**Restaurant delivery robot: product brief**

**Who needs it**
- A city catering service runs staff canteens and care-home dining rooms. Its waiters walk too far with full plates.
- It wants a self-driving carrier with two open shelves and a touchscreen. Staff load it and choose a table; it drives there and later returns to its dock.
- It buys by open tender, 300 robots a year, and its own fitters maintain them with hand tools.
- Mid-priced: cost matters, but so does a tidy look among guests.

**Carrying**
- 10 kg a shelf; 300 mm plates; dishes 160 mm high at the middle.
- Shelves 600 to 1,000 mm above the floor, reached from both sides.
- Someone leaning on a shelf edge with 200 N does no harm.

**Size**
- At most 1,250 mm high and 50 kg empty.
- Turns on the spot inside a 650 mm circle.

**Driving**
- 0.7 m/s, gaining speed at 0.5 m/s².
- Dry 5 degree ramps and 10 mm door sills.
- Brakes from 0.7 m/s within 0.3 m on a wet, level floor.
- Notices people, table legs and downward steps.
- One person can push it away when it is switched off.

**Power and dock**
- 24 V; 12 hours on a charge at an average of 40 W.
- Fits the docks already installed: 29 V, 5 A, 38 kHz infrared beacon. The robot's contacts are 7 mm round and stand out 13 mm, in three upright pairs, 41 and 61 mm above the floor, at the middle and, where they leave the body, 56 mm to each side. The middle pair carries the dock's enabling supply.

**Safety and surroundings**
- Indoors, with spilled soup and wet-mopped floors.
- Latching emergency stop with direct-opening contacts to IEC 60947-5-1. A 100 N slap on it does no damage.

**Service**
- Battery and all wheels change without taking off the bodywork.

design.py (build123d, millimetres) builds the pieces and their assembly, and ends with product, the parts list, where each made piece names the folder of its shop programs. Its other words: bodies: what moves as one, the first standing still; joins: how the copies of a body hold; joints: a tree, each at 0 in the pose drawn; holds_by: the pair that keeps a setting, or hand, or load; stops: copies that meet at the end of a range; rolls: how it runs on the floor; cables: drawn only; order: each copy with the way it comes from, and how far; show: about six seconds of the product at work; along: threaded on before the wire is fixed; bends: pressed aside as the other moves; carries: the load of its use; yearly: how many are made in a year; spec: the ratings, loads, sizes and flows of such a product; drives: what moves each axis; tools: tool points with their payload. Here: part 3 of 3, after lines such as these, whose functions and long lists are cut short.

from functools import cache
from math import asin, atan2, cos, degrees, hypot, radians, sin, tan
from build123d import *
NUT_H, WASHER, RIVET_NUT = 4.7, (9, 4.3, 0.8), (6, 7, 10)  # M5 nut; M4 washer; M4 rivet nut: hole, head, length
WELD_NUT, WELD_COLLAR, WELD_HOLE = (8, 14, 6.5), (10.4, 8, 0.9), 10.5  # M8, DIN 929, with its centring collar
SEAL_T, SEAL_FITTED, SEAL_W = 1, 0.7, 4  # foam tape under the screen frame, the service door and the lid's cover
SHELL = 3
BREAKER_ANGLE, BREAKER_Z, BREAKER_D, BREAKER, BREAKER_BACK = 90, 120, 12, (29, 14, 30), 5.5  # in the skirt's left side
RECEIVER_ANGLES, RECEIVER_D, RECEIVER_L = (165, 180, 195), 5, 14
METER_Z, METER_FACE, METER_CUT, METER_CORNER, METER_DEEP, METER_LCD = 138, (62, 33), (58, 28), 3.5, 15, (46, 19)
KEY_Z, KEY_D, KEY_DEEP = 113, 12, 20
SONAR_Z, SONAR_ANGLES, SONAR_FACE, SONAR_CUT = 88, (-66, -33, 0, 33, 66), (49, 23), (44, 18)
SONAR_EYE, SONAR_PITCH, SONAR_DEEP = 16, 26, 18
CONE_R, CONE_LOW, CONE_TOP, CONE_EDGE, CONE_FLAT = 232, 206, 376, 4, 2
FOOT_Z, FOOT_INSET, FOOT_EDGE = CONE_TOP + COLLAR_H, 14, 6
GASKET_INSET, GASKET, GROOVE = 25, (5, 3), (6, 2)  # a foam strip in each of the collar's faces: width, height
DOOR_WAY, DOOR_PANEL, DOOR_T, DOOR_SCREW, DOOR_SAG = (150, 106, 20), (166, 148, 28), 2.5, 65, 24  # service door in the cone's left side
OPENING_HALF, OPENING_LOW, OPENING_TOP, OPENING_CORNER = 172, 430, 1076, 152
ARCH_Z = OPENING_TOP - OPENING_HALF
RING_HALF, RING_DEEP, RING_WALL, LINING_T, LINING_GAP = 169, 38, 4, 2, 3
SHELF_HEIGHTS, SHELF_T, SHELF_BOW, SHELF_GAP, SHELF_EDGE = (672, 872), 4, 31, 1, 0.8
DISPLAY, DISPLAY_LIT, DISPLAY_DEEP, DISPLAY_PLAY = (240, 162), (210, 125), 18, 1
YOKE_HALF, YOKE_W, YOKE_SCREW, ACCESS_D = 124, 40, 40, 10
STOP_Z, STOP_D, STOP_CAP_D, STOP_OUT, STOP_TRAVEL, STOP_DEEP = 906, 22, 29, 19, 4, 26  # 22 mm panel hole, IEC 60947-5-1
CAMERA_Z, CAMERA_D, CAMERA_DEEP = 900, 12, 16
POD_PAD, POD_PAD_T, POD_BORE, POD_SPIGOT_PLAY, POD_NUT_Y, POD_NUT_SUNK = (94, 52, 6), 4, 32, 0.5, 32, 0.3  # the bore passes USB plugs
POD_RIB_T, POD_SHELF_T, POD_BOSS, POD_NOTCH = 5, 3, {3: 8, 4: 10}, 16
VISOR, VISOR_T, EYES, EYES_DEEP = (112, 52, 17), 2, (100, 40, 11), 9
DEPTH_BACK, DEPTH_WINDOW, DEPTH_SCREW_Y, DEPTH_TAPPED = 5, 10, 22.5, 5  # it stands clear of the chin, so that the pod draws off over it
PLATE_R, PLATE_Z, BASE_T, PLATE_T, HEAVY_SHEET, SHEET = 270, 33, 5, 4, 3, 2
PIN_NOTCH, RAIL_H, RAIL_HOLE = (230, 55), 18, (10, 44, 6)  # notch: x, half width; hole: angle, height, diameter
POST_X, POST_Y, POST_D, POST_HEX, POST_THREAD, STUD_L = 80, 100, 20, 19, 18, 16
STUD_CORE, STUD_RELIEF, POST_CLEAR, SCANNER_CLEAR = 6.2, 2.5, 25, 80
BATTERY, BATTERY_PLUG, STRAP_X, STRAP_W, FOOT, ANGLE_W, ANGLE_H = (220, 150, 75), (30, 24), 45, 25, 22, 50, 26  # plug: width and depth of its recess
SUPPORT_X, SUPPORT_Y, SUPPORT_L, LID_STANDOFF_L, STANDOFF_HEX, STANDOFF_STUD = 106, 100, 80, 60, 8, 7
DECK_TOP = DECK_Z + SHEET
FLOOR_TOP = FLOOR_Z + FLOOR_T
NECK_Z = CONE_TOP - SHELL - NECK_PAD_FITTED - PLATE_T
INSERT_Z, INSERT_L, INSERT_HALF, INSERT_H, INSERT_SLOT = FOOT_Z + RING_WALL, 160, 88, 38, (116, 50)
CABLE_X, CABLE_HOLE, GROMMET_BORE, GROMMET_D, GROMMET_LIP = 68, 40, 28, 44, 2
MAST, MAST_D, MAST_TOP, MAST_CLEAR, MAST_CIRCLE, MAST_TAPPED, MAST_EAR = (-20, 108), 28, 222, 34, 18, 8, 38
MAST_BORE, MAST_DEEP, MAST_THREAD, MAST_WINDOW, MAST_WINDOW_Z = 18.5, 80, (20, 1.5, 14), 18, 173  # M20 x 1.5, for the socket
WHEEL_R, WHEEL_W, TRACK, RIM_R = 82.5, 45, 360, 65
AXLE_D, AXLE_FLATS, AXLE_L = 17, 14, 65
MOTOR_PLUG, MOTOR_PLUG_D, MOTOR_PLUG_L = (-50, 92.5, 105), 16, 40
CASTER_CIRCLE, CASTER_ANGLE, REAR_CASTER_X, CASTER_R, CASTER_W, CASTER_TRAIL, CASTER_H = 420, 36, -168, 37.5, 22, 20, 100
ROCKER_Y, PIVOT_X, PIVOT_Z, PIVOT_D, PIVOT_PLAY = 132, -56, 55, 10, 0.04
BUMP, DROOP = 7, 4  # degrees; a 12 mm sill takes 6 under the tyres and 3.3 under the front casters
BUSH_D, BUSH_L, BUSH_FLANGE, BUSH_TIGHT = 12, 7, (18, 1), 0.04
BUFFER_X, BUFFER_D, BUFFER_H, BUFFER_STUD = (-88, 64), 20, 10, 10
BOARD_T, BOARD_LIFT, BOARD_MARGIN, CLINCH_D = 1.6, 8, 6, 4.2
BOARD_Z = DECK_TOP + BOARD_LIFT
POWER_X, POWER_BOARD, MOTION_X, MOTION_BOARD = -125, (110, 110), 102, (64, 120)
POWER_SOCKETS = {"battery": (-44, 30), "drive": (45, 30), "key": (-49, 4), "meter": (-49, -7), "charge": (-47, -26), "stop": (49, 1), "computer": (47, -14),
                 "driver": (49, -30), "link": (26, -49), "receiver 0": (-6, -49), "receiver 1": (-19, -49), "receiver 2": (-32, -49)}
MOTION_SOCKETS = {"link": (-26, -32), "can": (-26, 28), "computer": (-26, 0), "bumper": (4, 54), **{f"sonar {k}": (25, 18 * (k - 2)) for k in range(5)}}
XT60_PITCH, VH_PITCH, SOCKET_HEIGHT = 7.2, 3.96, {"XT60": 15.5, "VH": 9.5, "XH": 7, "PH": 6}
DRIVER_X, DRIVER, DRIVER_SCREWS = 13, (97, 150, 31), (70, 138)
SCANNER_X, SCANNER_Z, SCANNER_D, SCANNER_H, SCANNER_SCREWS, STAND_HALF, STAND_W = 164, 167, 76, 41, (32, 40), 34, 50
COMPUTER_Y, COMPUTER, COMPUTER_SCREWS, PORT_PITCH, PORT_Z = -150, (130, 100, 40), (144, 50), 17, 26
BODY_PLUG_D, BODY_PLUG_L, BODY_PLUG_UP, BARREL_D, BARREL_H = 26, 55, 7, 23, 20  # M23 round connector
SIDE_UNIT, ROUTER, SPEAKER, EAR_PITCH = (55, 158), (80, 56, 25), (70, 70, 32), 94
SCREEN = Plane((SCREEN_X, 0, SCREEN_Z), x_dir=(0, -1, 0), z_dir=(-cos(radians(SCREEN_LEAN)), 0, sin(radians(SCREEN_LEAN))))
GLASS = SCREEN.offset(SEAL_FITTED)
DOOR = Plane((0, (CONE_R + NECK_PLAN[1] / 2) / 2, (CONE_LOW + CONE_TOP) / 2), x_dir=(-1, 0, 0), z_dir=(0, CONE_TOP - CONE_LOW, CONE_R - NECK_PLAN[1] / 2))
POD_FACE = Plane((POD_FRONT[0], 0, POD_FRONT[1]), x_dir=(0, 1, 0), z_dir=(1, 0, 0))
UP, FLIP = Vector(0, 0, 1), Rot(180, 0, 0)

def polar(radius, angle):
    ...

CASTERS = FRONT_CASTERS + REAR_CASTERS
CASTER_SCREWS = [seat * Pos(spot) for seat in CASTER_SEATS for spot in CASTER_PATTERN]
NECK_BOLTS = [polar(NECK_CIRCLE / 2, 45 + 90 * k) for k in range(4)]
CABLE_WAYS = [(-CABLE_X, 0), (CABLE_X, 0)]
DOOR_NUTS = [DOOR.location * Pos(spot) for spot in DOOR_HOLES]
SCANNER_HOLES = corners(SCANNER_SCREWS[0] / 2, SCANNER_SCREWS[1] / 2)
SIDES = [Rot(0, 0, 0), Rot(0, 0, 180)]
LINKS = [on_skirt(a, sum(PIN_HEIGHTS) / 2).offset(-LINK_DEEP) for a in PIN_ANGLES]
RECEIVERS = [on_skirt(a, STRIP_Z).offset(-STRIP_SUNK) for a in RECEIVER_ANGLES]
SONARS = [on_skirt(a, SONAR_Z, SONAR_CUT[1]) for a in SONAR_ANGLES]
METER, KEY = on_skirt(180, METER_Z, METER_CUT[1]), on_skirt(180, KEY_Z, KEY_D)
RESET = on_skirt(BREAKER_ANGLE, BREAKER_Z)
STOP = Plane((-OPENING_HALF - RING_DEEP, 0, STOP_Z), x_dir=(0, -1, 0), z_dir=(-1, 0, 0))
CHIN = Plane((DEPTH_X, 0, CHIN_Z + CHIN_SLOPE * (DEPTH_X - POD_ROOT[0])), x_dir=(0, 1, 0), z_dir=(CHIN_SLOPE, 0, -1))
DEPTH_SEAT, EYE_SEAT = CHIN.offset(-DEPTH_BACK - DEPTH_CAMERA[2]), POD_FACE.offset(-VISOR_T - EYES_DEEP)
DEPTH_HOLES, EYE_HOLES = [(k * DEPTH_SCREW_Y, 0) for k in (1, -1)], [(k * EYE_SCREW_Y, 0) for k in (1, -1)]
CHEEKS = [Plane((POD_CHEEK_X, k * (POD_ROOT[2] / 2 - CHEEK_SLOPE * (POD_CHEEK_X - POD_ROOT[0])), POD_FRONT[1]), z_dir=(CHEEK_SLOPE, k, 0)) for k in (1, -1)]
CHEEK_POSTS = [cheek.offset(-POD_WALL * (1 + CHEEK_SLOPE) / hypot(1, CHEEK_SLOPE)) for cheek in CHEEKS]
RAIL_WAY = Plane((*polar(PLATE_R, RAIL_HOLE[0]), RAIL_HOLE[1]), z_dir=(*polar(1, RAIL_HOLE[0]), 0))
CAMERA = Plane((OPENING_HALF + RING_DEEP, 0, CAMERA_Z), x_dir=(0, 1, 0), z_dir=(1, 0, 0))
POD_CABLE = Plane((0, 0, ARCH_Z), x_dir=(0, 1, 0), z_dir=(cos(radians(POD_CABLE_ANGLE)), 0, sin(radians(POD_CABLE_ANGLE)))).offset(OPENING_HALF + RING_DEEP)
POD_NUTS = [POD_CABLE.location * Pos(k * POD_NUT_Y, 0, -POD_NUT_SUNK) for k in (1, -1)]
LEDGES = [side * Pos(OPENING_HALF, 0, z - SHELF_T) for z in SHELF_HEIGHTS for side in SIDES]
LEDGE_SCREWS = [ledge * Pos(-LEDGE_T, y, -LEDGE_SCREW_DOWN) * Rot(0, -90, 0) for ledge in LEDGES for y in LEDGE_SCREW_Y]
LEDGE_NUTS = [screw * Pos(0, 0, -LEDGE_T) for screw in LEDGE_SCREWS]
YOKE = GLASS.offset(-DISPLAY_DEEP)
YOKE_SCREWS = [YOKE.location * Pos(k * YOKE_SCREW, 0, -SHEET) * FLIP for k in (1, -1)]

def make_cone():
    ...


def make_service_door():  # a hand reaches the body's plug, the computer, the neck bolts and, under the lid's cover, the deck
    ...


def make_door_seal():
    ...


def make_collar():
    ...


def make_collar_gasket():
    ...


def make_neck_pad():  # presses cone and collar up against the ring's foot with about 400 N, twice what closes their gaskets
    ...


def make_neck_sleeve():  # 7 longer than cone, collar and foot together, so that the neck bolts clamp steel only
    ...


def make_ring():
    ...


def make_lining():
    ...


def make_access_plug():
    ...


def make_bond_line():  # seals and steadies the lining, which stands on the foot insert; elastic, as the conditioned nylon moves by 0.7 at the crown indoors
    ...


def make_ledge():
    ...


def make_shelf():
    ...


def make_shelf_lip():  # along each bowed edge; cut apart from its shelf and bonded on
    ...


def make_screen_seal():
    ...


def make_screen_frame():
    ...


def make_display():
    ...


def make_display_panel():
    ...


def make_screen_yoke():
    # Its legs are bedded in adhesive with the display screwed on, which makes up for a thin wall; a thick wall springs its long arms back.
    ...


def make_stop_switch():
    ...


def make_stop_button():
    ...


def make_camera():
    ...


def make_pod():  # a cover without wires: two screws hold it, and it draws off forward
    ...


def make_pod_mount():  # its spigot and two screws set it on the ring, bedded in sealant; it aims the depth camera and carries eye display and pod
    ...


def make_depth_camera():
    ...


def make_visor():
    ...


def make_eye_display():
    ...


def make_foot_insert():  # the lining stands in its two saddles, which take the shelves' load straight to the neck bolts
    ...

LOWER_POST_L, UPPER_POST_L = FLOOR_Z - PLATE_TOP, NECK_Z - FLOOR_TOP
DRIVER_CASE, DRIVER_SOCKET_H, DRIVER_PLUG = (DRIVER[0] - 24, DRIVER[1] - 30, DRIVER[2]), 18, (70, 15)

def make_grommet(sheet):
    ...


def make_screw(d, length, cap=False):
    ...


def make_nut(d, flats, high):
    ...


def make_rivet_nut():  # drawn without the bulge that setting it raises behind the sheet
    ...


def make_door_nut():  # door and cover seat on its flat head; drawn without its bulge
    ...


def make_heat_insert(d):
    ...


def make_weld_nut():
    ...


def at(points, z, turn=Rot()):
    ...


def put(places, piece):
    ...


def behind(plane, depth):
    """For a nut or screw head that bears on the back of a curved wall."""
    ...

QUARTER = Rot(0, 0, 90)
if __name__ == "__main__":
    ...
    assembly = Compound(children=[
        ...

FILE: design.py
        *put(at(CABLE_WAYS, NECK_Z), make_grommet(PLATE_T)),  # Neck grommet
        Pos(0, 0, CONE_TOP - SHELL) * FLIP * make_neck_pad(),  # Neck pad-1
        Location() * make_cone(),  # Cone-1
        *put(DOOR_NUTS, make_door_nut()),  # Door nut
        DOOR.location * make_door_seal(),  # Door seal-1
        DOOR.location * make_service_door(),  # Service door-1
        *put([nut * Pos(0, 0, SEAL_FITTED + DOOR_T) for nut in DOOR_NUTS], make_screw(4, 12)),  # Door screw
        Pos(0, 0, CONE_TOP) * make_collar(),  # Collar-1
        *put([Pos(0, 0, CONE_TOP + GROOVE[1]) * FLIP, Pos(0, 0, FOOT_Z - GROOVE[1])], make_collar_gasket()),  # Collar gasket
        *put(at(NECK_BOLTS, NECK_Z + PLATE_T), make_neck_sleeve()),  # Neck sleeve
        *put(at(NECK_BOLTS, NECK_Z, FLIP), make_screw(8, 50, cap=True)),  # Neck bolt
        Pos(0, 0, INSERT_Z) * QUARTER * make_foot_insert(),  # Foot insert-1
        *put(at(NECK_BOLTS, INSERT_Z + PLATE_T), make_weld_nut()),  # Weld nut
        Location() * make_ring(),  # Ring-1
        Location() * make_lining(),  # Lining-1
        Location() * make_access_plug(),  # Access plug-1
        *put([Pos(0, k * (RING_HALF - RING_WALL / 2)) for k in (1, -1)], make_bond_line()),  # Bond line
        *put(LEDGE_NUTS, make_rivet_nut()),  # Ledge nut
        *put(LEDGES, make_ledge()),  # Ledge
        *put(LEDGE_SCREWS, make_screw(4, 12)),  # Ledge screw
        *put([Pos(0, 0, z - SHELF_T) for z in SHELF_HEIGHTS], make_shelf()),  # Shelf
        *put([side * Pos(0, 0, z) for z in SHELF_HEIGHTS for side in SIDES], make_shelf_lip()),  # Shelf lip
        SCREEN.location * make_screen_seal(),  # Screen seal-1
        GLASS.location * make_screen_frame(),  # Screen frame-1
        GLASS.location * make_display(),  # Touchscreen-1
        GLASS.location * make_display_panel(),  # Touchscreen panel-1
        YOKE.location * make_screen_yoke(),  # Screen yoke-1
        *put(YOKE_SCREWS, make_screw(4, 8)),  # Yoke screw
        STOP.location * make_stop_switch(),  # Stop switch-1
        STOP.location * make_stop_button(),  # Stop button-1

        behind(STOP, RING_WALL + 0.4) * make_nut(STOP_D, 25, 3),  # Stop nut-1
        CAMERA.location * make_camera(),  # Camera-1
        behind(KEY, SHELL + 0.05) * make_nut(KEY_D, 14, 2.5),  # Panel nut-1
        *put(POD_NUTS, make_rivet_nut()),  # Pod nut
        Location() * make_pod_mount(),  # Pod mount-1
        *put([nut * Pos(0, 0, POD_NUT_SUNK + POD_PAD_T) for nut in POD_NUTS], make_screw(4, 16)),  # Pod mount screw
        DEPTH_SEAT.location * make_depth_camera(),  # Depth camera-1
        *put([DEPTH_SEAT.location * Pos(x, y, -POD_SHELF_T) * FLIP for x, y in DEPTH_HOLES], make_screw(3, 6)),  # Depth screw
        *put([EYE_SEAT.location * Pos(spot) for spot in EYE_HOLES], make_heat_insert(3)),  # Eye insert
        EYE_SEAT.location * make_eye_display(),  # Eye display-1
        *put([EYE_SEAT.location * Pos(x, y, 2) for x, y in EYE_HOLES], make_screw(3, 6)),  # Eye screw
        *put(CHEEK_POSTS, make_heat_insert(4)),  # Pod insert
        Location() * make_pod(),  # Pod-1
        *put(CHEEKS, make_screw(4, 8)),  # Pod screw
        POD_FACE.offset(-VISOR_T).location * make_visor(),  # Visor-1
    ])


# Cables

def lead(d, corners_, finish="black rubber", start_on="frame"):
    """A cable along straight runs, with a bend of 3.6 diameters at each corner."""
    points = [Vector(c) for c in corners_]
    ways = [(b - a).normalized() for a, b in zip(points, points[1:])]
    through = [(points[0], ways[0])]
    for corner, before, after in zip(points[1:], ways, ways[1:]):
        reach = 3.6 * d * tan(radians(before.get_angle(after)) / 2)
        through += [(corner - before * reach, before), (corner + after * reach, after)]
    through.append((points[-1], ways[-1]))
    return {"d": d, "finish": finish, "through": [[start_on if k == 0 else "frame", [round(v, 1) for v in spot], [round(v, 3) for v in way]] for k, (spot, way) in enumerate(through)]}


def into(board, name, kind, lane, shift=0):
    """The last two corners of a cable that comes down from its lane into a socket."""
    x, (u, v) = (POWER_X, POWER_SOCKETS[name]) if board == "power" else (MOTION_X, MOTION_SOCKETS[name])
    return [(x + u, v + shift, lane), (x + u, v + shift, BOARD_Z + BOARD_T + SOCKET_HEIGHT[kind])]


def out_of(*socket):
    return into(*socket)[::-1]


def from_back(plane, depth, run):
    return [plane.offset(-depth).origin, plane.offset(-depth - run).origin]


def up_the_wall(side, y, y_end):
    """From the neck, round the ring's lower corner between shell and lining."""
    middle = OPENING_HALF + RING_DEEP / 2 - 1
    return [(side * CABLE_X, y, 419), (side * 125, y, 446), (side * 170, y, 497), (side * middle, y, 560), (side * middle, y_end, 700)]


def supply_leads():
    rear, high = BATTERY_PLUG[0] - 8 - BATTERY[0] / 2, PLATE_Z + BATTERY[2] - BATTERY_PLUG[1] / 2
    terminal = (DRIVER_X + 6 - DRIVER[0] / 2, DECK_TOP + DRIVER_SOCKET_H)
    plus, minus = (POWER_SOCKETS["battery"][1] + k * XT60_PITCH / 2 for k in (1, -1))
    line_in, line_out = (RESET.from_local_coords((BREAKER[0] / 2, v, 5 - BREAKER_BACK - BREAKER[2])) for v in (-4, 4))
    yield lead(4, [(rear, plus, high), (-202, plus, high), (-202, plus, 138), (-170, 140, 138), (-90, 204, 138), (-62, line_in.Y, 124), (-36, line_in.Y, line_in.Z), line_in], "red silicone")
    yield lead(4, [line_out, (-36, line_out.Y, line_out.Z), (-62, line_out.Y, 132), (-90, 204, 146), (-170, 140, 146), (-169, 90, 164), *into("power", "battery", "XT60", 164, XT60_PITCH / 2)], "red silicone")
    yield lead(4, [(rear, minus, high), (-202, minus, high), (-202, minus, 164), *into("power", "battery", "XT60", 164, -XT60_PITCH / 2)], "black silicone")
    for shift, y, colour in ((XT60_PITCH / 2, plus, "red silicone"), (-XT60_PITCH / 2, minus, "black silicone")):
        yield lead(4, [*out_of("power", "drive", "XT60", 163, shift), (terminal[0], y, 163), (terminal[0], y, terminal[1])], colour)
    for link, k, colour in zip(LINKS, (1, 0, -1), ("red silicone", "white silicone", "black silicone")):
        y = POWER_SOCKETS["charge"][1] + k * VH_PITCH
        yield lead(2.5, [*from_back(link, 0.05, 24), (-210, y, 76), (-210, y, 160), *into("power", "charge", "VH", 160, k * VH_PITCH)], colour)


def motor_leads():
    """Each hub's lead ends in a plug. The driver's half has a loop, so that the plug comes down through the axle's notch."""
    for side, carrier in ((1, "left carrier"), (-1, "right carrier")):
        (x, y, low), z, turn, high = MOTOR_PLUG, DECK_TOP + DRIVER_PLUG[1], 58, 174
        y, out = side * y, side * 142
        yield lead(6, [(0, side * (TRACK / 2 - AXLE_L), WHEEL_R), (0, y, WHEEL_R), (x, y, WHEEL_R), (x, y, low)], start_on=carrier)
        yield lead(6, [(x, y, low + MOTOR_PLUG_L), (x, y, high), (x, out, high), (turn, out, high), (turn, out, z - 8), (DRIVER_X, side * 115, z), (DRIVER_X, side * DRIVER_PLUG[0], z)])


def sensor_leads():
    for k, (sonar, angle) in enumerate(zip(SONARS, SONAR_ANGLES)):
        lane, riser = (157 if abs(angle) == 33 else 150), polar(232 if abs(angle) > 60 else 205, angle)
        past_stand = [(SCANNER_X - 32, 62 * angle / 33, lane)] if abs(angle) == 33 else []
        start = [(*polar(232, angle), SONAR_Z - 6)] if abs(angle) > 60 else [(*polar(246, angle), z) for z in (SONAR_Z - 3, 120)]
        yield lead(3, [sonar.offset(-SONAR_DEEP).origin, *start, (*riser, lane), *past_stand, *into("motion", f"sonar {k}", "XH", lane)], "grey rubber")
    for k, receiver in enumerate(RECEIVERS):
        riser, lane = (-194, -50 - 7 * k), 149 + 4 * k
        yield lead(2.5, [*from_back(receiver, RECEIVER_L, 20), (*riser, 90 - 4 * k), (*riser, lane), *into("power", f"receiver {2 - k}", "XH", lane)], "grey rubber")
    angle, z = RAIL_HOLE[:2]
    yield lead(3, [(*polar(PLATE_R + SHEET, angle), z), (*polar(230, angle), z), (*polar(230, angle), 112), (150, 95, 112), (150, 95, 165), (122, 66, 165), *into("motion", "bumper", "XH", 165)])
    yield lead(3, [*from_back(KEY, KEY_DEEP, 38), (-208, POWER_SOCKETS["key"][1], 152), *into("power", "key", "XH", 152)])
    yield lead(3, [*from_back(METER.shift_origin(METER.from_local_coords((12, 0, 0))), METER_DEEP, 26), (-206, POWER_SOCKETS["meter"][1], 152), *into("power", "meter", "PH", 152)])


def base_leads():
    """Between the boards and the driver, and up the mast to the body's socket: 12 V, stop, serial line and scanner."""
    can, control = (DRIVER_X + DRIVER[0] / 2 - 6, MOTION_SOCKETS["can"][1]), (DRIVER_X + 6 - DRIVER[0] / 2, POWER_SOCKETS["driver"][1])
    yield lead(4.5, [*out_of("power", "link", "XH", 164), *into("motion", "link", "XH", 164)], "grey rubber")
    for start, socket in ((out_of("motion", "can", "XH", 152), can), (out_of("power", "driver", "PH", 152), control)):
        yield lead(2.5, [*start, (*socket, 152), (*socket, DECK_TOP + DRIVER_SOCKET_H)], "grey rubber")
    low, high = MAST_WINDOW_Z - 4, MAST_WINDOW_Z + 2
    for start, (u, v), lane, d, finish in ((out_of("power", "computer", "VH", high), (-3, -2.5), high, 4, "black rubber"), (out_of("power", "stop", "XH", low), (-3, 3), low, 4.5, "yellow rubber"),
                                           (out_of("motion", "computer", "XH", low), (3, 3), low, 3, "black rubber"),
                                           ([(SCANNER_X - SCANNER_D / 2, 0, high), (90, 0, high)], (3, -2.5), high, 3.5, "black rubber")):
        x, y = MAST[0] + u, MAST[1] + v
        yield lead(d, [*start, (x, 60, lane), (x, y, lane), (x, y, MAST_TOP - 10)], finish)


def drip_loop(port, d):
    """Out of one of the computer's sockets, and down to where the lead turns up again."""
    x, y, z = port * PORT_PITCH, COMPUTER_Y + COMPUTER[1] / 2 + 3, FLOOR_TOP + PORT_Z
    return [(x, y, z), (x, y + 2.5 * d, z), (x, y + 10.5 * d, z - 4.6 * d)]


def body_leads():
    """From the body's plug, with slack to lift it off its socket, and from the computer up the ring."""
    plug, neck = MAST_TOP + BODY_PLUG_UP + BODY_PLUG_L, NECK_Z - 26
    for (u, v), lane, port, d in (((-3, -3), 306, -2, 4), ((3, -3), 306, -1, 3), ((3, 3), 316, 0, 3.5)):
        x, y, loop = MAST[0] + u, MAST[1] + v, drip_loop(port, d)
        yield lead(d, [*loop, (*loop[-1][:2], lane), (x, y, lane), (x, y, plug)])
    x, y = MAST[0] - 3, MAST[1] + 3
    yield lead(4.5, [(x, y, plug), (x, y, neck), (-CABLE_X, 6, neck), *up_the_wall(-1, 6, 0), (-OPENING_HALF - RING_DEEP / 2 + 1, 0, STOP_Z - STOP_D / 2 + 1)], "yellow rubber")
    behind_screen = [GLASS.from_local_coords((30, v, -DISPLAY_DEEP - 6)) for v in (-72, -46)]
    yield lead(5.5, [*drip_loop(-3, 5.5), (-CABLE_X, -6, neck), *up_the_wall(-1, -6, -30), (-OPENING_HALF - RING_DEEP / 2 + 1, -30, 935), *behind_screen])
    yield lead(3, [*drip_loop(3, 3), (CABLE_X, -6, neck), *up_the_wall(1, -6, -14), (181, -14, 850), (181, 0, CAMERA_Z), CAMERA.offset(-CAMERA_DEEP).origin])
    for port, y, y_end, shift, end in ((2, 0, 18, -4, from_back(DEPTH_SEAT, 0, 22)), (1, 6, 26, 4, from_back(EYE_SEAT.shift_origin(EYE_SEAT.from_local_coords((0, 12, 0))), 0, 12))):
        way = POD_CABLE.shift_origin(POD_CABLE.from_local_coords((0, shift, 0)))
        arch = [(OPENING_HALF + RING_DEEP / 2 - 1, y_end, ARCH_Z), (183, y_end, 950), way.offset(-22).origin, way.offset(12).origin]
        yield lead(3, [*drip_loop(port, 3), (CABLE_X, y, neck), *up_the_wall(1, y, y_end), *arch, *end[::-1]])
    for side, unit in ((-1, ROUTER), (1, SPEAKER)):
        rim = [(COMPUTER[0] / 2, COMPUTER_Y), (125, COMPUTER_Y), *(polar(213, a) for a in range(-36, 37, 12)), (130, SIDE_UNIT[1]), (SIDE_UNIT[0] + unit[0] / 2, SIDE_UNIT[1])]
        for z, finish in ((FLOOR_TOP + 8, "black rubber"), (FLOOR_TOP + 12, "blue rubber")):  # supply and signal, round the floor's rim
            yield lead(3.5, [(side * x, y, z) for x, y in rim], finish)


# Product

def copies(name, last, first=1):
    return [f"{name}-{k}" for k in range(first, last + 1)]


def step(names, way=(0, 0, 1), travel=200):
    return {"put": [names] if isinstance(names, str) else names, "from": [round(v, 4) for v in way], "travel": travel}


def group(name, steps, way=(0, 0, 1), travel=200):
    return [{"group": name, "steps": steps}, step("@" + name, way, travel)]


def made(name, material, finish):
    return {name: {"folder": name.lower().replace(" ", "_"), "material": material, "finish": finish}}


def bought(name, what, finish, grams, **more):
    return {name: {"bought": what, "finish": finish, "grams": grams, **more}}


def thread(male, d, pitch, start, end):
    return {"male": male, "d": d, "pitch": pitch, "from": list(start), "to": list(end)}


def standoff_threads(length):
    return [thread(True, 5, 0.8, (0, 0, 0), (0, 0, -STANDOFF_STUD)), thread(False, 5, 0.8, (0, 0, length), (0, 0, length - 10))]


DOWN = (0, 0, -1)
HUB = "6.5 inch hub servo motor 24 V 150 W, 5 N m, with Hall sensors, 4096-count encoder and an in-line plug in its lead"
CASTER = "swivel castor 75 mm, plate 60 x 60, polyurethane tread, 60 kg"
SONAR, SCREEN_UNIT = "twin-probe ultrasonic sensor 5 V 0.1 W, 3 m, snap-in for 2 to 4 mm panels", "10.1 inch open-frame touchscreen 12 V 6 W"
GAUGE, LOCK = "battery capacity meter 24 V, green LCD, snap-in for 2 to 4 mm panels", "key switch 12 mm, 30 V 3 A"
MUSHROOM = "emergency stop switch 22 mm, short body, latching, two normally closed contacts with direct opening, 24 V 3 A"
FLAT_NUT, SUNK_NUT = "blind rivet nut M4, flat head", "blind rivet nut M4, small countersunk head"
RIVET_THREAD, BUFFER_THREAD = [thread(False, 4, 0.7, (0, 0, -4), (0, 0, -RIVET_NUT[2]))], [thread(True, 6, 1, (0, 0, 0), (0, 0, -BUFFER_STUD))]
STEEL, STRONG_STEEL, SHEET_STEEL, ALUMINIUM, SHEET_ALUMINIUM = "mild steel S235", "structural steel S355", "steel DC01", "aluminium 6061-T6", "aluminium 5052-H32"
GLOSS_BLACK, SATIN_BLACK, PINK = "#101013 paint", "#1d1e21 paint", "#c4738f paint"
# The pins' nuts lock each other; all screws go in with a plastic-safe thread locker, which is not drawn or listed as a join
SCREWS = {"Caster screw": "ISO7380 M5x8", "Mount screw": "ISO7380 M5x8", "Fork screw": "ISO7380 M6x10", "Cap screw": "ISO4762 M6x20", "Arm screw": "ISO7380 M6x16",
          "Fork dowel": "ISO2338 4x10", "Pivot pin": "ISO2338 10x45", "Set screw": "ISO4026 M5x10", "Cover screw": "ISO7380 M4x12", "Pod mount screw": "ISO7380 M4x16",
          "Pod screw": "ISO7380 M4x8", "Pod insert": "INSERT M4x6", "Eye screw": "ISO7380 M3x6", "Eye insert": "INSERT M3x5", "Depth screw": "ISO7380 M3x6",
          "Well screw": "ISO7380 M4x6", "Chassis screw": "ISO7380 M5x8", "Hatch screw": "ISO7380 M5x8", "Board screw": "ISO7380 M3x6",
          "Scanner screw": "ISO7380 M3x6", "Deck screw": "ISO7380 M4x6", "Skirt screw": "ISO7380 M4x10", "Skirt washer": "ISO7089 M4", "Lid screw": "ISO7380 M5x10",
          "Post screw": "ISO7380 M8x20", "Floor screw": "ISO7380 M4x8", "Neck bolt": "ISO4762 M8x50", "Ledge screw": "ISO7380 M4x12", "Yoke screw": "ISO7380 M4x8",
          "Pin nut": "ISO4032 M5", "Link nut": "ISO4032 M5", "Board standoff": "STANDOFF M3x10", "Caster nut": "CLINCH M5", "Bracket nut": "CLINCH M4",
          "Deck nut": "CLINCH M4", "Floor nut": "CLINCH M4", "Block insert": "INSERT M5x8", "Block screw": "ISO7380 M5x12", "Mast screw": "ISO7380 M3x8", "Door screw": "ISO7380 M4x12"}


def pair(name, k):
    return copies(name, 2 * k, 2 * k - 1)


def hub_fixed(k):
    return [f"Hub axle-{k}", f"Hub stator-{k}", f"Hub encoder-{k}", *pair("Hub bearing inner ring", k)]


def hub_turning(k):
    return [f"Hub drum-{k}", f"Hub magnets-{k}", f"Hub cover-{k}", f"Tyre-{k}", *pair("Hub bearing outer ring", k)]


def chassis_steps():
    steps = [{"put": ["Bottom plate-1"]}, step("Bumper rail-1", travel=40), step("Rail grommet-1", -RAIL_WAY.z_dir, 10), step("Bumper-1", travel=40)]
    for k in range(1, 5):
        steps += group(f"bracket {k}", [{"put": [f"Skirt bracket-{k}"]}, step(f"Bracket nut-{k}", DOWN, 10)])
    steps += [step(copies("Buffer", 4), travel=20), step(copies("Rubber spring", 2), travel=20)]
    for k in (1, 2):
        steps += group(f"mount {k}", [{"put": [f"Caster mount-{k}"]}, step(copies("Caster nut", 4 * k, 4 * k - 3), travel=10)], travel=80)
        bushes = [{"put": [bush], "path": [[0, way * (BUSH_L + 1), 0], [0, 0, 40]]} for bush, way in zip(pair("Bush", k), (-1, 1))]
        steps += group(f"rocker {k}", [{"put": [f"Pivot fork-{k}"]}, *bushes, step(pair("Fork dowel", k), DOWN, 10), step(f"Wheel carrier-{k}", travel=40), step(f"Pivot pin-{k}", (0, 1, 0), 50),
                                       step(f"Set screw-{k}", travel=50), step(f"Caster arm-{k}", travel=20), step(pair("Arm screw", k), travel=20)])
        steps += [step(pair("Mount screw", k)), step(pair("Fork screw", k), DOWN, 20)]
        steps += group(f"strap {k}", [{"put": [f"Battery strap-{k}"]}, step(f"Battery pad-{k}", DOWN, 90), step(f"Side pad-{2 * k - 1}", (0, -1, 0), 20), step(f"Side pad-{2 * k}", (0, 1, 0), 20)])
        steps += group(f"angle {k}", [{"put": [f"Battery angle-{k}"]}, step(f"Side pad-{k + 4}", ((-1) ** k, 0, 0), 20)])
    steps += [step(copies("Wheel well", 2)), step(copies("Well screw", 4)), step(copies("Chassis screw", 12)), step(copies("Deck support", 4))]
    scanner = group("scanner", [{"put": ["Scanner stand-1"]}, step("Laser scanner-1", travel=20), step(copies("Scanner screw", 4), DOWN, 60)], travel=60)
    steps += group("deck", [{"put": ["Deck-1"]}, step(copies("Board standoff", 8) + copies("Deck nut", 6), DOWN, 20), step(["Power board-1", "Motion board-1", "Motor driver-1"], travel=60),
                            step(copies("Board screw", 8), travel=60), *scanner, step(copies("Deck screw", 6), travel=100),
                            step("Cable mast-1", travel=60), step(copies("Mast screw", 3), DOWN, 20), step("Body socket-1", travel=20)], travel=100)
    return steps + [step(copies("Lid standoff", 4), travel=80), step(copies("Motor plug", 2), travel=150)]


def underside_steps():
    """What wears goes in last, from below, and comes out again with all covers on."""
    steps = [step([f"Caster {part}-{k}" for part in ("plate", "fork", "wheel")], DOWN, CASTER_H) for k in range(1, 5)]
    for k, (screw, (x, y)) in enumerate(zip(CASTER_SCREWS, (spot for spot in CASTERS for _ in range(4))), 1):
        off = screw.position - Vector(x, y)
        hidden = off.X < 0 and abs(off.Y) < CASTER_W / 2
        steps += [{"put": [f"Caster screw-{k}"], "path": [[0, 0, -9], [0, 16 if off.Y > 0 else -16, 0], [0, 0, -CASTER_H]]} if hidden else step(f"Caster screw-{k}", DOWN, CASTER_H)]
    steps += [step(hub_fixed(k) + hub_turning(k), DOWN, 180) for k in (1, 2)] + [step(copies("Axle cap", 2), DOWN, 90), step(copies("Cap screw", 4), DOWN, 90)]
    return steps + [step("Battery-1", DOWN, 100), step("Battery hatch-1", DOWN, 20), step(copies("Hatch screw", 4), DOWN, 20)]


def skirt_steps():
    steps = [{"put": ["Skirt-1"]}, step("Dock strip-1", (1, 0, 0), 60)]
    steps += group("block", [{"put": ["Pin block-1"]}, step(copies("Block insert", 2), DOWN, 20)], (1, 0, 0), 40)
    steps += [step(f"Docking receiver-{k}", -spot.z_dir, 30) for k, spot in enumerate(RECEIVERS, 1)]
    for k, link in enumerate(LINKS, 1):
        steps += [step(pair("Charging pin", k), link.z_dir, 30), *(step(names, -link.z_dir, 20) for names in (pair("Pin nut", k), f"Pin link-{k}", pair("Link nut", k)))]
    steps += [step(["Key switch-1", "Key-1"], KEY.z_dir, 40), step("Panel nut-1", -KEY.z_dir, 30), step(["Battery meter-1", "Meter display-1"], METER.z_dir, 30)]
    steps += [step("Breaker-1", -RESET.z_dir, 20), step("Breaker boot-1", RESET.z_dir, 20)]
    steps += [step([f"Sonar-{k}", *pair("Sonar eye", k)], spot.z_dir, 30) for k, spot in enumerate(SONARS, 1)]
    steps = group("skirt", steps, travel=220) + [step(copies("Block screw", 2), DOWN, 25), step(copies("Skirt washer", 4), travel=60), step(copies("Skirt screw", 4), travel=60)]
    steps += [step("Lid seal-1", travel=100), *group("lid", [{"put": ["Lid-1"]}, step(copies("Cover nut", 4), travel=20), step("Cover seal-1", travel=10)], travel=100)]
    return steps + [step(copies("Lid screw", 4), travel=40), {"put": ["Lid cover-1"], "path": [[0, 0, 1], [-440, 0, 0]]}, step(copies("Cover screw", 4), travel=20)]


def body_steps():
    def through_side(names, way, first):
        return {"put": names, "path": [[round(first * v, 2) for v in way], [0, -420, 0]]}

    steps = [{"put": ["Ring-1"]}, {"group": "insert", "steps": [{"put": ["Foot insert-1"]}, step(copies("Weld nut", 4), travel=20)]}, through_side(["@insert"], UP, 100),
             step(["Stop switch-1", "Stop button-1"], STOP.z_dir, 50), step("Stop nut-1", -STOP.z_dir, 50), step("Camera-1", CAMERA.z_dir, 40)]
    inserts = [step(copies("Eye insert", 2), POD_FACE.z_dir, 10), *(step(f"Pod insert-{k}", cheek.z_dir, 10) for k, cheek in enumerate(CHEEKS, 1))]
    steps += [step(copies("Pod nut", 2), POD_CABLE.z_dir, 20), *group("pod mount", [{"put": ["Pod mount-1"]}, *inserts], POD_CABLE.z_dir, 30), step(copies("Pod mount screw", 2), POD_CABLE.z_dir, 70),
              step("Depth camera-1", CHIN.z_dir, 20), step(copies("Depth screw", 2), -CHIN.z_dir, 20), step("Eye display-1", POD_FACE.z_dir, 20), step(copies("Eye screw", 2), POD_FACE.z_dir, 20)]
    steps += group("pod", [{"put": ["Pod-1"]}, step("Visor-1", POD_FACE.z_dir, 20)], POD_FACE.z_dir, 120) + [step(f"Pod screw-{k}", cheek.z_dir, 20) for k, cheek in enumerate(CHEEKS, 1)]
    steps += [through_side(["Screen yoke-1"], -SCREEN.z_dir, 150), step("Screen seal-1", SCREEN.z_dir, 20)]
    steps += group("screen", [{"put": ["Touchscreen-1", "Touchscreen panel-1"]}, step("Screen frame-1", SCREEN.z_dir, 20)], SCREEN.z_dir, 60) + [step(copies("Yoke screw", 2), -SCREEN.z_dir, 80)]
    steps += [step("Lining-1", (0, -1, 0), 360), {"put": copies("Bond line", 2), "in_place": "poured"}, step("Access plug-1", (1, 0, 0), 30)]
    for k in range(1, 5):
        inward = ((-1) ** k, 0, 0)
        steps += [step(names, inward, 60) for names in (copies("Ledge nut", 3 * k, 3 * k - 2), f"Ledge-{k}", copies("Ledge screw", 3 * k, 3 * k - 2))]
    steps += [through_side(copies("Shelf", 2), UP, 10), step(copies("Shelf lip", 4), travel=20)]
    steps += group("collar", [{"put": ["Collar-1"]}, step("Collar gasket-1", DOWN, 10), step("Collar gasket-2", travel=10)], DOWN, 40)
    steps += group("cone", [{"put": ["Cone-1"]}, step(copies("Door nut", 2), DOOR.z_dir, 20), step("Door seal-1", DOOR.z_dir, 30), step("Neck pad-1", DOWN, 170)], DOWN, 40)
    steps += [step(copies("Neck sleeve", 4), DOWN, 40)]
    steps += group("neck", [{"put": ["Neck plate-1"]}, step(copies("Neck grommet", 2), travel=20), step(copies("Upper post", 4), DOWN, 20), step(copies("Post screw", 4), travel=40)], DOWN)
    steps += [step(copies("Neck bolt", 4), DOWN, 220)]
    steps += group("floor", [{"put": ["Cone floor-1"]}, step(copies("Floor nut", 8), DOWN, 10), step(["Computer-1", "Router-1", "Speaker-1"], travel=50), step(copies("Floor screw", 8), travel=60)], DOWN, 80)
    steps = group("body", steps + [step(copies("Lower post", 4), DOWN, 40)], travel=220) + [step(copies("Post screw", 8, 5), DOWN, 25)]
    # The body's leads are plugged through the door's opening
    return steps + [{"put": ["Body plug-1"], "path": [[0, 0, 30], [0, 250, 0]]}, step("Service door-1", DOOR.z_dir, 30), step(copies("Door screw", 2), DOOR.z_dir, 30)]


def running_gear():
    """Bodies and joints of the two rockers, their drive wheels and the four casters."""
    bodies, joints = {"frame": ["Bottom plate-1"]}, []
    for k, (side, y) in enumerate((("left", 1), ("right", -1)), 1):
        bodies[f"{side} carrier"] = [*(f"{name}-{k}" for name in ("Wheel carrier", "Axle cap", "Pivot pin", "Set screw", "Caster arm")), *pair("Cap screw", k), *pair("Arm screw", k), *hub_fixed(k),
                                     f"Caster plate-{k + 2}", *copies("Caster screw", 4 * k + 8, 4 * k + 5)]
        bodies[f"{side} hub"] = hub_turning(k)
        joints += [{"name": f"{side} suspension", "type": "hinge", "on": "frame", "moves": f"{side} carrier", "at": [PIVOT_X, y * ROCKER_Y, PIVOT_Z], "axis": [0, -1, 0], "range": [-DROOP, BUMP]},
                   {"name": f"{side} wheel", "type": "hinge", "on": f"{side} carrier", "moves": f"{side} hub", "at": [0, y * TRACK / 2, WHEEL_R], "axis": [0, 1, 0]}]
    for k, ((x, y), under) in enumerate(zip(CASTERS, ("frame", "frame", "left carrier", "right carrier")), 1):
        bodies[f"fork {k}"], bodies[f"roller {k}"] = [f"Caster fork-{k}"], [f"Caster wheel-{k}"]
        joints += [{"name": f"swivel {k}", "type": "hinge", "on": under, "moves": f"fork {k}", "at": [x, y, CASTER_H - 6], "axis": [0, 0, 1]},
                   {"name": f"caster {k}", "type": "hinge", "on": f"fork {k}", "moves": f"roller {k}", "at": [x - CASTER_TRAIL, y, CASTER_R], "axis": [0, 1, 0]}]
    return bodies, joints


BODIES, JOINTS = running_gear()
product = {
    "name": "Restaurant delivery robot",
    "yearly": 300,
    "pieces": {
        **made("Bottom plate", STRONG_STEEL, "black paint"), **made("Battery hatch", STEEL, "black paint"), **made("Bumper rail", STEEL, "black paint"), **made("Caster mount", STEEL, "zinc steel"),
        **made("Wheel carrier", ALUMINIUM, "aluminium"), **made("Axle cap", STRONG_STEEL, "zinc steel"), **made("Pivot fork", STEEL, "zinc steel"),
        **made("Caster arm", STRONG_STEEL, "zinc steel"), **made("Wheel well", SHEET_STEEL, "zinc steel"), **made("Battery strap", SHEET_STEEL, "zinc steel"),
        **made("Battery angle", SHEET_STEEL, "zinc steel"), **made("Skirt bracket", STEEL, "zinc steel"), **made("Deck", SHEET_STEEL, "zinc steel"),
        **made("Scanner stand", SHEET_STEEL, "zinc steel"), **made("Power board", "FR4", "green"), **made("Motion board", "FR4", "green"),
        **made("Skirt", "ABS", PINK), **made("Dock strip", "ABS", "#9a9ca3 plastic"), **made("Pin block", "PA12", "white plastic"),
        **made("Charging pin", "phosphor bronze", "phosphor bronze"), **made("Pin link", "copper", "copper"), **made("Lid", "ABS", GLOSS_BLACK),
        "Lower post": {"folder": "lower_post", "material": ALUMINIUM, "finish": "black aluminium", "threads": [thread(True, 8, 1.25, (0, 0, LOWER_POST_L + STUD_RELIEF), (0, 0, LOWER_POST_L + STUD_L))]},
        "Upper post": {"folder": "upper_post", "material": ALUMINIUM, "finish": "aluminium", "threads": [thread(False, 8, 1.25, (0, 0, 0), (0, 0, POST_THREAD))]},
        **made("Cone floor", SHEET_ALUMINIUM, "black paint"), **made("Neck plate", STEEL, "zinc steel"),
        **made("Foot insert", STEEL, "zinc steel"), **made("Cone", "ABS", GLOSS_BLACK), **made("Collar", "ABS", "#c6c6cc paint"), **made("Ring", "PA6", GLOSS_BLACK),
        **made("Lining", SHEET_ALUMINIUM, PINK), **made("Ledge", "aluminium 6063-T6", PINK), **made("Shelf", SHEET_ALUMINIUM, SATIN_BLACK),
        **made("Screen frame", SHEET_ALUMINIUM, SATIN_BLACK), **made("Screen yoke", STRONG_STEEL, "zinc steel"), **made("Pod", "ABS", GLOSS_BLACK), **made("Visor", "acrylic", "clear"),
        **made("Neck sleeve", "free-cutting steel 11SMnPb30", "zinc steel"), **made("Cable mast", ALUMINIUM, "black aluminium"), **made("Service door", "ABS", GLOSS_BLACK),
        **made("Shelf lip", SHEET_ALUMINIUM, SATIN_BLACK), **made("Lid cover", SHEET_ALUMINIUM, "black paint"), **made("Pod mount", "PA12", "black plastic"),
        **bought("Hub axle", HUB, "steel", 145), **bought("Hub stator", HUB, "copper", 1050), **bought("Hub encoder", HUB, "green plastic", 15),
        **bought("Hub bearing inner ring", HUB, "steel", 14), **bought("Hub bearing outer ring", HUB, "steel", 26), **bought("Hub magnets", HUB, "nickel", 190),
        **bought("Hub drum", HUB, "black paint", 420), **bought("Hub cover", HUB, "black paint", 170), **bought("Tyre", HUB, "dark grey rubber", 420, material="rubber"),
        **bought("Caster plate", CASTER, "zinc steel", 95), **bought("Caster fork", CASTER, "zinc steel", 125), **bought("Caster wheel", CASTER, "grey plastic", 100),
        **bought("Motor plug", "keyed in-line plug and socket for a hub motor, 3 poles of 20 A and 9 for signals", "black plastic", 18),
        **bought("Body socket", "M23 panel socket, 17 poles, 7 A, keyed, M20 x 1.5 rear thread", "nickel", 45,
                 threads=[thread(True, *MAST_THREAD[:2], (0, 0, 0), (0, 0, -10)), thread(True, BARREL_D, 1, (0, 0, 5), (0, 0, BARREL_H))]),
        **bought("Body plug", "M23 cable plug, 17 poles, 7 A, keyed", "nickel", 75, threads=[thread(False, BARREL_D, 1, (0, 0, 0), (0, 0, BARREL_H - BODY_PLUG_UP))]),
        **bought("Lid seal", "self-adhesive closed-cell foam strip 5 x 5", "black foam", 5, material="foam"),
        **bought("Screen seal", "self-adhesive closed-cell foam tape 4 x 1", "black foam", 0.5, material="foam"),
        **bought("Door seal", "self-adhesive closed-cell foam tape 4 x 1, 500 long", "black foam", 0.3, material="foam"),
        **bought("Cover seal", "self-adhesive closed-cell foam tape 4 x 1, 900 long", "black foam", 0.5, material="foam"),
        **bought("Collar gasket", "self-adhesive closed-cell EPDM foam strip 5 x 3, 880 long", "black foam", 2, material="foam"),
        **bought("Neck pad", "self-adhesive closed-cell EPDM foam strip 10 x 10, 870 long", "black foam", 12, material="foam"),
        **bought("Door nut", FLAT_NUT, "zinc steel", 1, material="steel", threads=RIVET_THREAD), **bought("Cover nut", FLAT_NUT, "zinc steel", 1, material="steel", threads=RIVET_THREAD),
        **bought("Access plug", "blind rubber grommet 40 x 2", "black rubber", 10, material="rubber"),
        **bought("Rail grommet", "rubber sleeve grommet 3 x 6", "black rubber", 0.2, material="rubber"),
        **bought("Depth camera", "stereo depth camera module 5 V 2 W, 0.2 to 3 m, USB", "black plastic", 20, threads=[thread(False, 3, 0.5, (x, y, 0), (x, y, DEPTH_TAPPED)) for x, y in DEPTH_HOLES]),
        **bought("Bush", "sintered bronze flanged bush 10 x 12 x 7, flange 18 x 1", "bronze", 3, material="sintered bronze"),
        **bought("Buffer", "rubber buffer 20 x 10 with M6 stud", "black rubber", 10, material="rubber", threads=BUFFER_THREAD),
        **bought("Rubber spring", "rubber buffer 20 x 30 with M6 stud, 40 Shore A", "black rubber", 17, material="rubber", threads=BUFFER_THREAD),
        **bought("Breaker", "thermal circuit breaker 20 A 50 V, push to reset, M12 x 1 neck", "black plastic", 22, threads=[thread(True, BREAKER_D, 1, (0, 0, 5), (0, 0, -SHELL))]),
        **bought("Breaker boot", "sealing cap with M12 x 1 nut, for a push-to-reset breaker", "black plastic", 3, threads=[thread(False, BREAKER_D, 1, (0, 0, 0), (0, 0, 5))]),
        **bought("Battery pad", "self-adhesive foam strip 25 x 8, 130 long", "black foam", 4, material="foam"),
        **bought("Side pad", "self-adhesive foam strip 25 x 3, 20 long", "black foam", 0.3, material="foam"),
        **bought("Bond line", "polyurethane adhesive", "black rubber", 13, material="rubber"),
        **bought("Ledge nut", SUNK_NUT, "zinc steel", 1, material="steel", threads=RIVET_THREAD), **bought("Pod nut", SUNK_NUT, "zinc steel", 1, material="steel", threads=RIVET_THREAD),
        **bought("Bumper", "rubber safety edge 17 x 17, self-adhesive, with 8.2 kilohm end resistor, 24 V 10 mA", "black rubber", 220, material="rubber"),
        **bought("Battery", "LiFePO4 battery pack 24 V 20 Ah, 30 A, with protection board and thermistor", "blue plastic", 4500),
        **bought("Deck support", "hex standoff M5 x 80, male-female", "zinc steel", 35, material="steel", threads=standoff_threads(SUPPORT_L)),
        **bought("Lid standoff", "hex standoff M5 x 60, male-female", "zinc steel", 26, material="steel", threads=standoff_threads(LID_STANDOFF_L)),
        **bought("Motor driver", "two-channel hub servo driver 24 V, 15 A peak a channel, CAN, with separate logic supply, quick-stop and limit inputs and short-circuit braking", "black aluminium", 420),
        **bought("Laser scanner", "360 degree laser scanner 5 V 2 W, 12 m, USB", "black plastic", 190, threads=[thread(False, 3, 0.5, (x, y, 0), (x, y, 6)) for x, y in SCANNER_HOLES]),
        **bought("Computer", "fanless navigation computer 12 V 12 W", "dark grey aluminium", 650), **bought("Router", "wireless router 5 V 2 W, USB", "white plastic", 90),
        **bought("Speaker", "boxed speaker with amplifier 5 V 3 W, USB", "black plastic", 120),
        **bought("Neck grommet", "rubber grommet 28 x 40 x 4", "black rubber", 6, material="rubber"),
        **bought("Sonar", SONAR, "black plastic", 16), **bought("Sonar eye", SONAR, "dark grey aluminium", 1),
        **bought("Docking receiver", "infrared receiver 38 kHz 5 V, 5 mm nose", "black plastic", 2),
        **bought("Battery meter", GAUGE, "black plastic", 20), **bought("Meter display", GAUGE, "#5fe07a plastic", 3),
        **bought("Key switch", LOCK, "black paint", 14, threads=[thread(True, KEY_D, 1, (0, 0, 0), (0, 0, -KEY_DEEP))]), **bought("Key", LOCK, "black plastic", 5),
        **bought("Stop switch", MUSHROOM, "chrome", 30, threads=[thread(True, STOP_D, 1, (0, 0, 0), (0, 0, -14))]), **bought("Stop button", MUSHROOM, "#c8323c plastic", 12),
        **bought("Stop nut", "panel nut M22 x 1", "nickel", 4, threads=[thread(False, STOP_D, 1, (0, 0, 0), (0, 0, 3))]),
        **bought("Panel nut", "panel nut M12 x 1", "nickel", 1, threads=[thread(False, KEY_D, 1, (0, 0, 0), (0, 0, 2.5))]),
        **bought("Camera", "panel camera 12 mm, 5 V 1 W, USB, snap-in for 3 to 5 mm panels", "black plastic", 10),
        **bought("Touchscreen", SCREEN_UNIT, "black plastic", 560, threads=[thread(False, 4, 0.7, (k * YOKE_SCREW, 0, -DISPLAY_DEEP), (k * YOKE_SCREW, 0, 8 - DISPLAY_DEEP)) for k in (1, -1)]),
        **bought("Touchscreen panel", SCREEN_UNIT, "#3d4654 plastic", 120), **bought("Eye display", "twin LED matrix module 5 V 1 W, USB", "#14182e plastic", 30),
        **bought("Weld nut", "weld nut M8, DIN 929", "steel", 5, material=STEEL, threads=[thread(False, 8, 1.25, (0, 0, -WELD_COLLAR[2]), (0, 0, WELD_NUT[2]))]),
        **{name: {"bought": size} for name, size in SCREWS.items()},
    },
    "bodies": {**BODIES, "stop button": ["Stop button-1"], "key": ["Key-1"]},

    "joins": [
        ["Bumper rail-1", "Bottom plate-1", "weld"],  # stitch welds
        *[[nut, "Foot insert-1", "weld"] for nut in copies("Weld nut", 4)],  # projection welds
        ["Bumper-1", "Bumper rail-1", "glue"], ["Foot insert-1", "Ring-1", "glue"], ["Screen yoke-1", "Ring-1", "glue"], ["Dock strip-1", "Skirt-1", "glue"],
        ["Screen frame-1", "Touchscreen-1", "glue"], ["Visor-1", "Pod-1", "glue"], ["Cover seal-1", "Lid-1", "glue"], ["Neck pad-1", "Cone-1", "glue"],
        ["Lining-1", "Foot insert-1", "glue"], ["Lid seal-1", "Skirt-1", "glue"], ["Screen seal-1", "Ring-1", "glue"], ["Door seal-1", "Cone-1", "glue"],
        *[[f"Shelf-{(k + 1) // 2}", f"{name}-{k}", "glue"] for name in ("Ledge", "Shelf lip") for k in range(1, 5)],  # structural tape
        *[[gasket, "Collar-1", "glue"] for gasket in copies("Collar gasket", 2)],
        *[[receiver, "Dock strip-1", "glue"] for receiver in copies("Docking receiver", 3)],
        *[[bond, side, "glue"] for bond in copies("Bond line", 2) for side in ("Ring-1", "Lining-1")],
        *[[f"Battery pad-{k}", f"Battery strap-{k}", "glue"] for k in (1, 2)],
        *[[pad, f"Battery strap-{k}", "glue"] for k in (1, 2) for pad in pair("Side pad", k)],
        *[[f"Side pad-{k + 4}", f"Battery angle-{k}", "glue"] for k in (1, 2)],
        *[[part, f"Pivot fork-{k}", "press"] for k in (1, 2) for part in pair("Bush", k) + pair("Fork dowel", k)],
        *[[insert, "Pod mount-1", "press"] for insert in copies("Eye insert", 2) + copies("Pod insert", 2)],
        *[[insert, "Deck-1", "press"] for insert in copies("Board standoff", 8) + copies("Deck nut", 6)],
        *[[nut, "Cone floor-1", "press"] for nut in copies("Floor nut", 8)],
        *[[nut, f"Caster mount-{k}", "press"] for k in (1, 2) for nut in copies("Caster nut", 4 * k, 4 * k - 3)],
        *[[f"Bracket nut-{k}", f"Skirt bracket-{k}", "press"] for k in range(1, 5)],
        *[[insert, "Pin block-1", "press"] for insert in copies("Block insert", 2)], ["Rail grommet-1", "Bumper rail-1", "press"],
        *[[nut, "Lining-1", "crimp"] for nut in copies("Ledge nut", 12)], *[[nut, "Cone-1", "crimp"] for nut in copies("Door nut", 2)],
        *[[nut, "Lid-1", "crimp"] for nut in copies("Cover nut", 4)], *[[nut, "Ring-1", "crimp"] for nut in copies("Pod nut", 2)],
        *[[unit, "Skirt-1", "snap"] for unit in copies("Sonar", 5) + ["Battery meter-1"]], ["Camera-1", "Ring-1", "snap"],
    ],
    "joints": JOINTS + [
        {"name": "stop", "type": "slide", "on": "frame", "moves": "stop button", "at": list(STOP.origin), "axis": [1, 0, 0], "range": [0, STOP_TRAVEL], "holds_by": ["Stop button-1", "Stop switch-1"]},
        {"name": "key", "type": "hinge", "on": "frame", "moves": "key", "at": list(KEY.origin), "axis": list(KEY.z_dir), "range": [0, 90], "holds_by": ["Key-1", "Key switch-1"]},
    ],
    "stops": [{"joint": f"{side} suspension", "at": end, "between": [f"Wheel carrier-{k}", other]}
              for k, side in ((1, "left"), (2, "right")) for end, other in zip((BUMP, -DROOP), pair("Buffer", k))],
    "bends": [[f"Rubber spring-{k}", f"Wheel carrier-{k}"] for k in (1, 2)],
    "drives": [{"joint": f"{side} wheel", "by": [f"Hub stator-{k}", f"Hub magnets-{k}"], "rated": 5, "peak": 12, "speed": 900, "brake": False} for k, side in ((1, "left"), (2, "right"))],
    "rolls": {"along": [1, 0, 0], "wheels": [["left wheel", "Tyre-1"], ["right wheel", "Tyre-2"], *[[f"caster {k}", f"Caster wheel-{k}"] for k in range(1, 5)]]},
    "tools": [{"on": f"Shelf-{k}", "at": [0, 0, z], "payload_kg": 10} for k, z in enumerate(SHELF_HEIGHTS, 1)],
    "carries": [{"on": [shelf], "newtons": 100} for shelf in copies("Shelf", 2)],
    # 24 V, 20 A: battery > push-to-reset breaker in the skirt > power board > drive relay > motor driver (15 A peak, which the breaker bears for many seconds)
    #   > a lead with a plug to each hub, with its phases, Hall sensors and encoder.
    #   The stop switch has two contacts on a four-core lead: one passes 24 V, the other 0 V, so a short between them is a stop. Either one opens the driver's
    #   quick-stop input and starts the drive relay's delay. The motion board reads both, and doesn't start again if one has stayed shut.
    #   The driver brakes at 1.5 m/s2 (0.56 m from top speed, 0.16 m from 0.7 m/s; on wet stone the tyres give 1.05 m/s2: 0.8 m and 0.23 m). After 1.0 s a
    #   comparator takes the supply off the relay's coil, whatever the firmware does, and the driver, whose logic stays on, shorts the phases. The computer stays on.
    #   The relay's rest contact charges the driver through 120 ohm before it closes; the motion board reads that rail, and doesn't start if a contact has welded.
    #   With the key off the hubs run free, so that staff can push the robot; they have no friction brake, and it is parked on the level.
    #   It takes a sill rolling, at 0.2 m/s. At rest on the level the driver holds with 0.6 N m a wheel, so that a push rolls the robot before it heels on its rockers.
    # 24 V, 3 A self-resetting breaker, through the key switch: both converters, the stop circuit, the driver's logic and the battery meter.
    # 29 V 5 A from the dock: outer pin pairs > charge relay > 7.5 A self-resetting breaker > battery; the dock feeds that relay's coil through the middle pair,
    #   so the pins are dead off the dock, and a flat battery charges with the key off.
    # 12 V 3 A, from a 5 A converter: computer, and from it the touchscreen, and by USB the scanner, both cameras, eye display, speaker (with an audio lead) and router (with a network lead).
    #   12 V, stop, serial line and scanner pass from base to body through the one plug on the mast; with it off, the stop circuit is open.
    # 5 V 1 A: docking receivers on the power board; by the link cable the motion board, with its gyro, five sonars, CAN to the driver and a serial line to the computer.
    #   The bumper has an end resistor: a comparator on the motion board takes the driver's forward limit input away if it is pressed or its lead is broken.
    "cables": [*supply_leads(), *motor_leads(), *sensor_leads(), *base_leads(), *body_leads()],
    "order": chassis_steps() + skirt_steps() + body_steps() + underside_steps(),
    "show": [{"move": {"key": 90}, "seconds": 0.5}, {"light": True, "seconds": 0.3}, {"move": {"roll": 900}, "seconds": 2.4}, {"move": {"roll": 900}, "seconds": 0.5},
             {"move": {f"swivel {k}": 180 for k in range(1, 5)}, "seconds": 0.5}, {"move": {"roll": 0}, "seconds": 2.4}, {"move": {"stop": STOP_TRAVEL}, "seconds": 0.4}],
    "spec": {"size": [582, 578, 1115], "grams": 40000, "volts": 24, "watts": 40, "run_hours": 12,
             "loads": [{"on": "Shelf-2", "newtons": 200, "way": [0, 0, -1], "at": [0, -RING_HALF, SHELF_HEIGHTS[1]]},  # a hand leans on a shelf's edge
                       {"on": "Ring-1", "newtons": 100, "way": [1, 0, 0], "at": list(STOP.origin)}]},  # the stop is struck
}
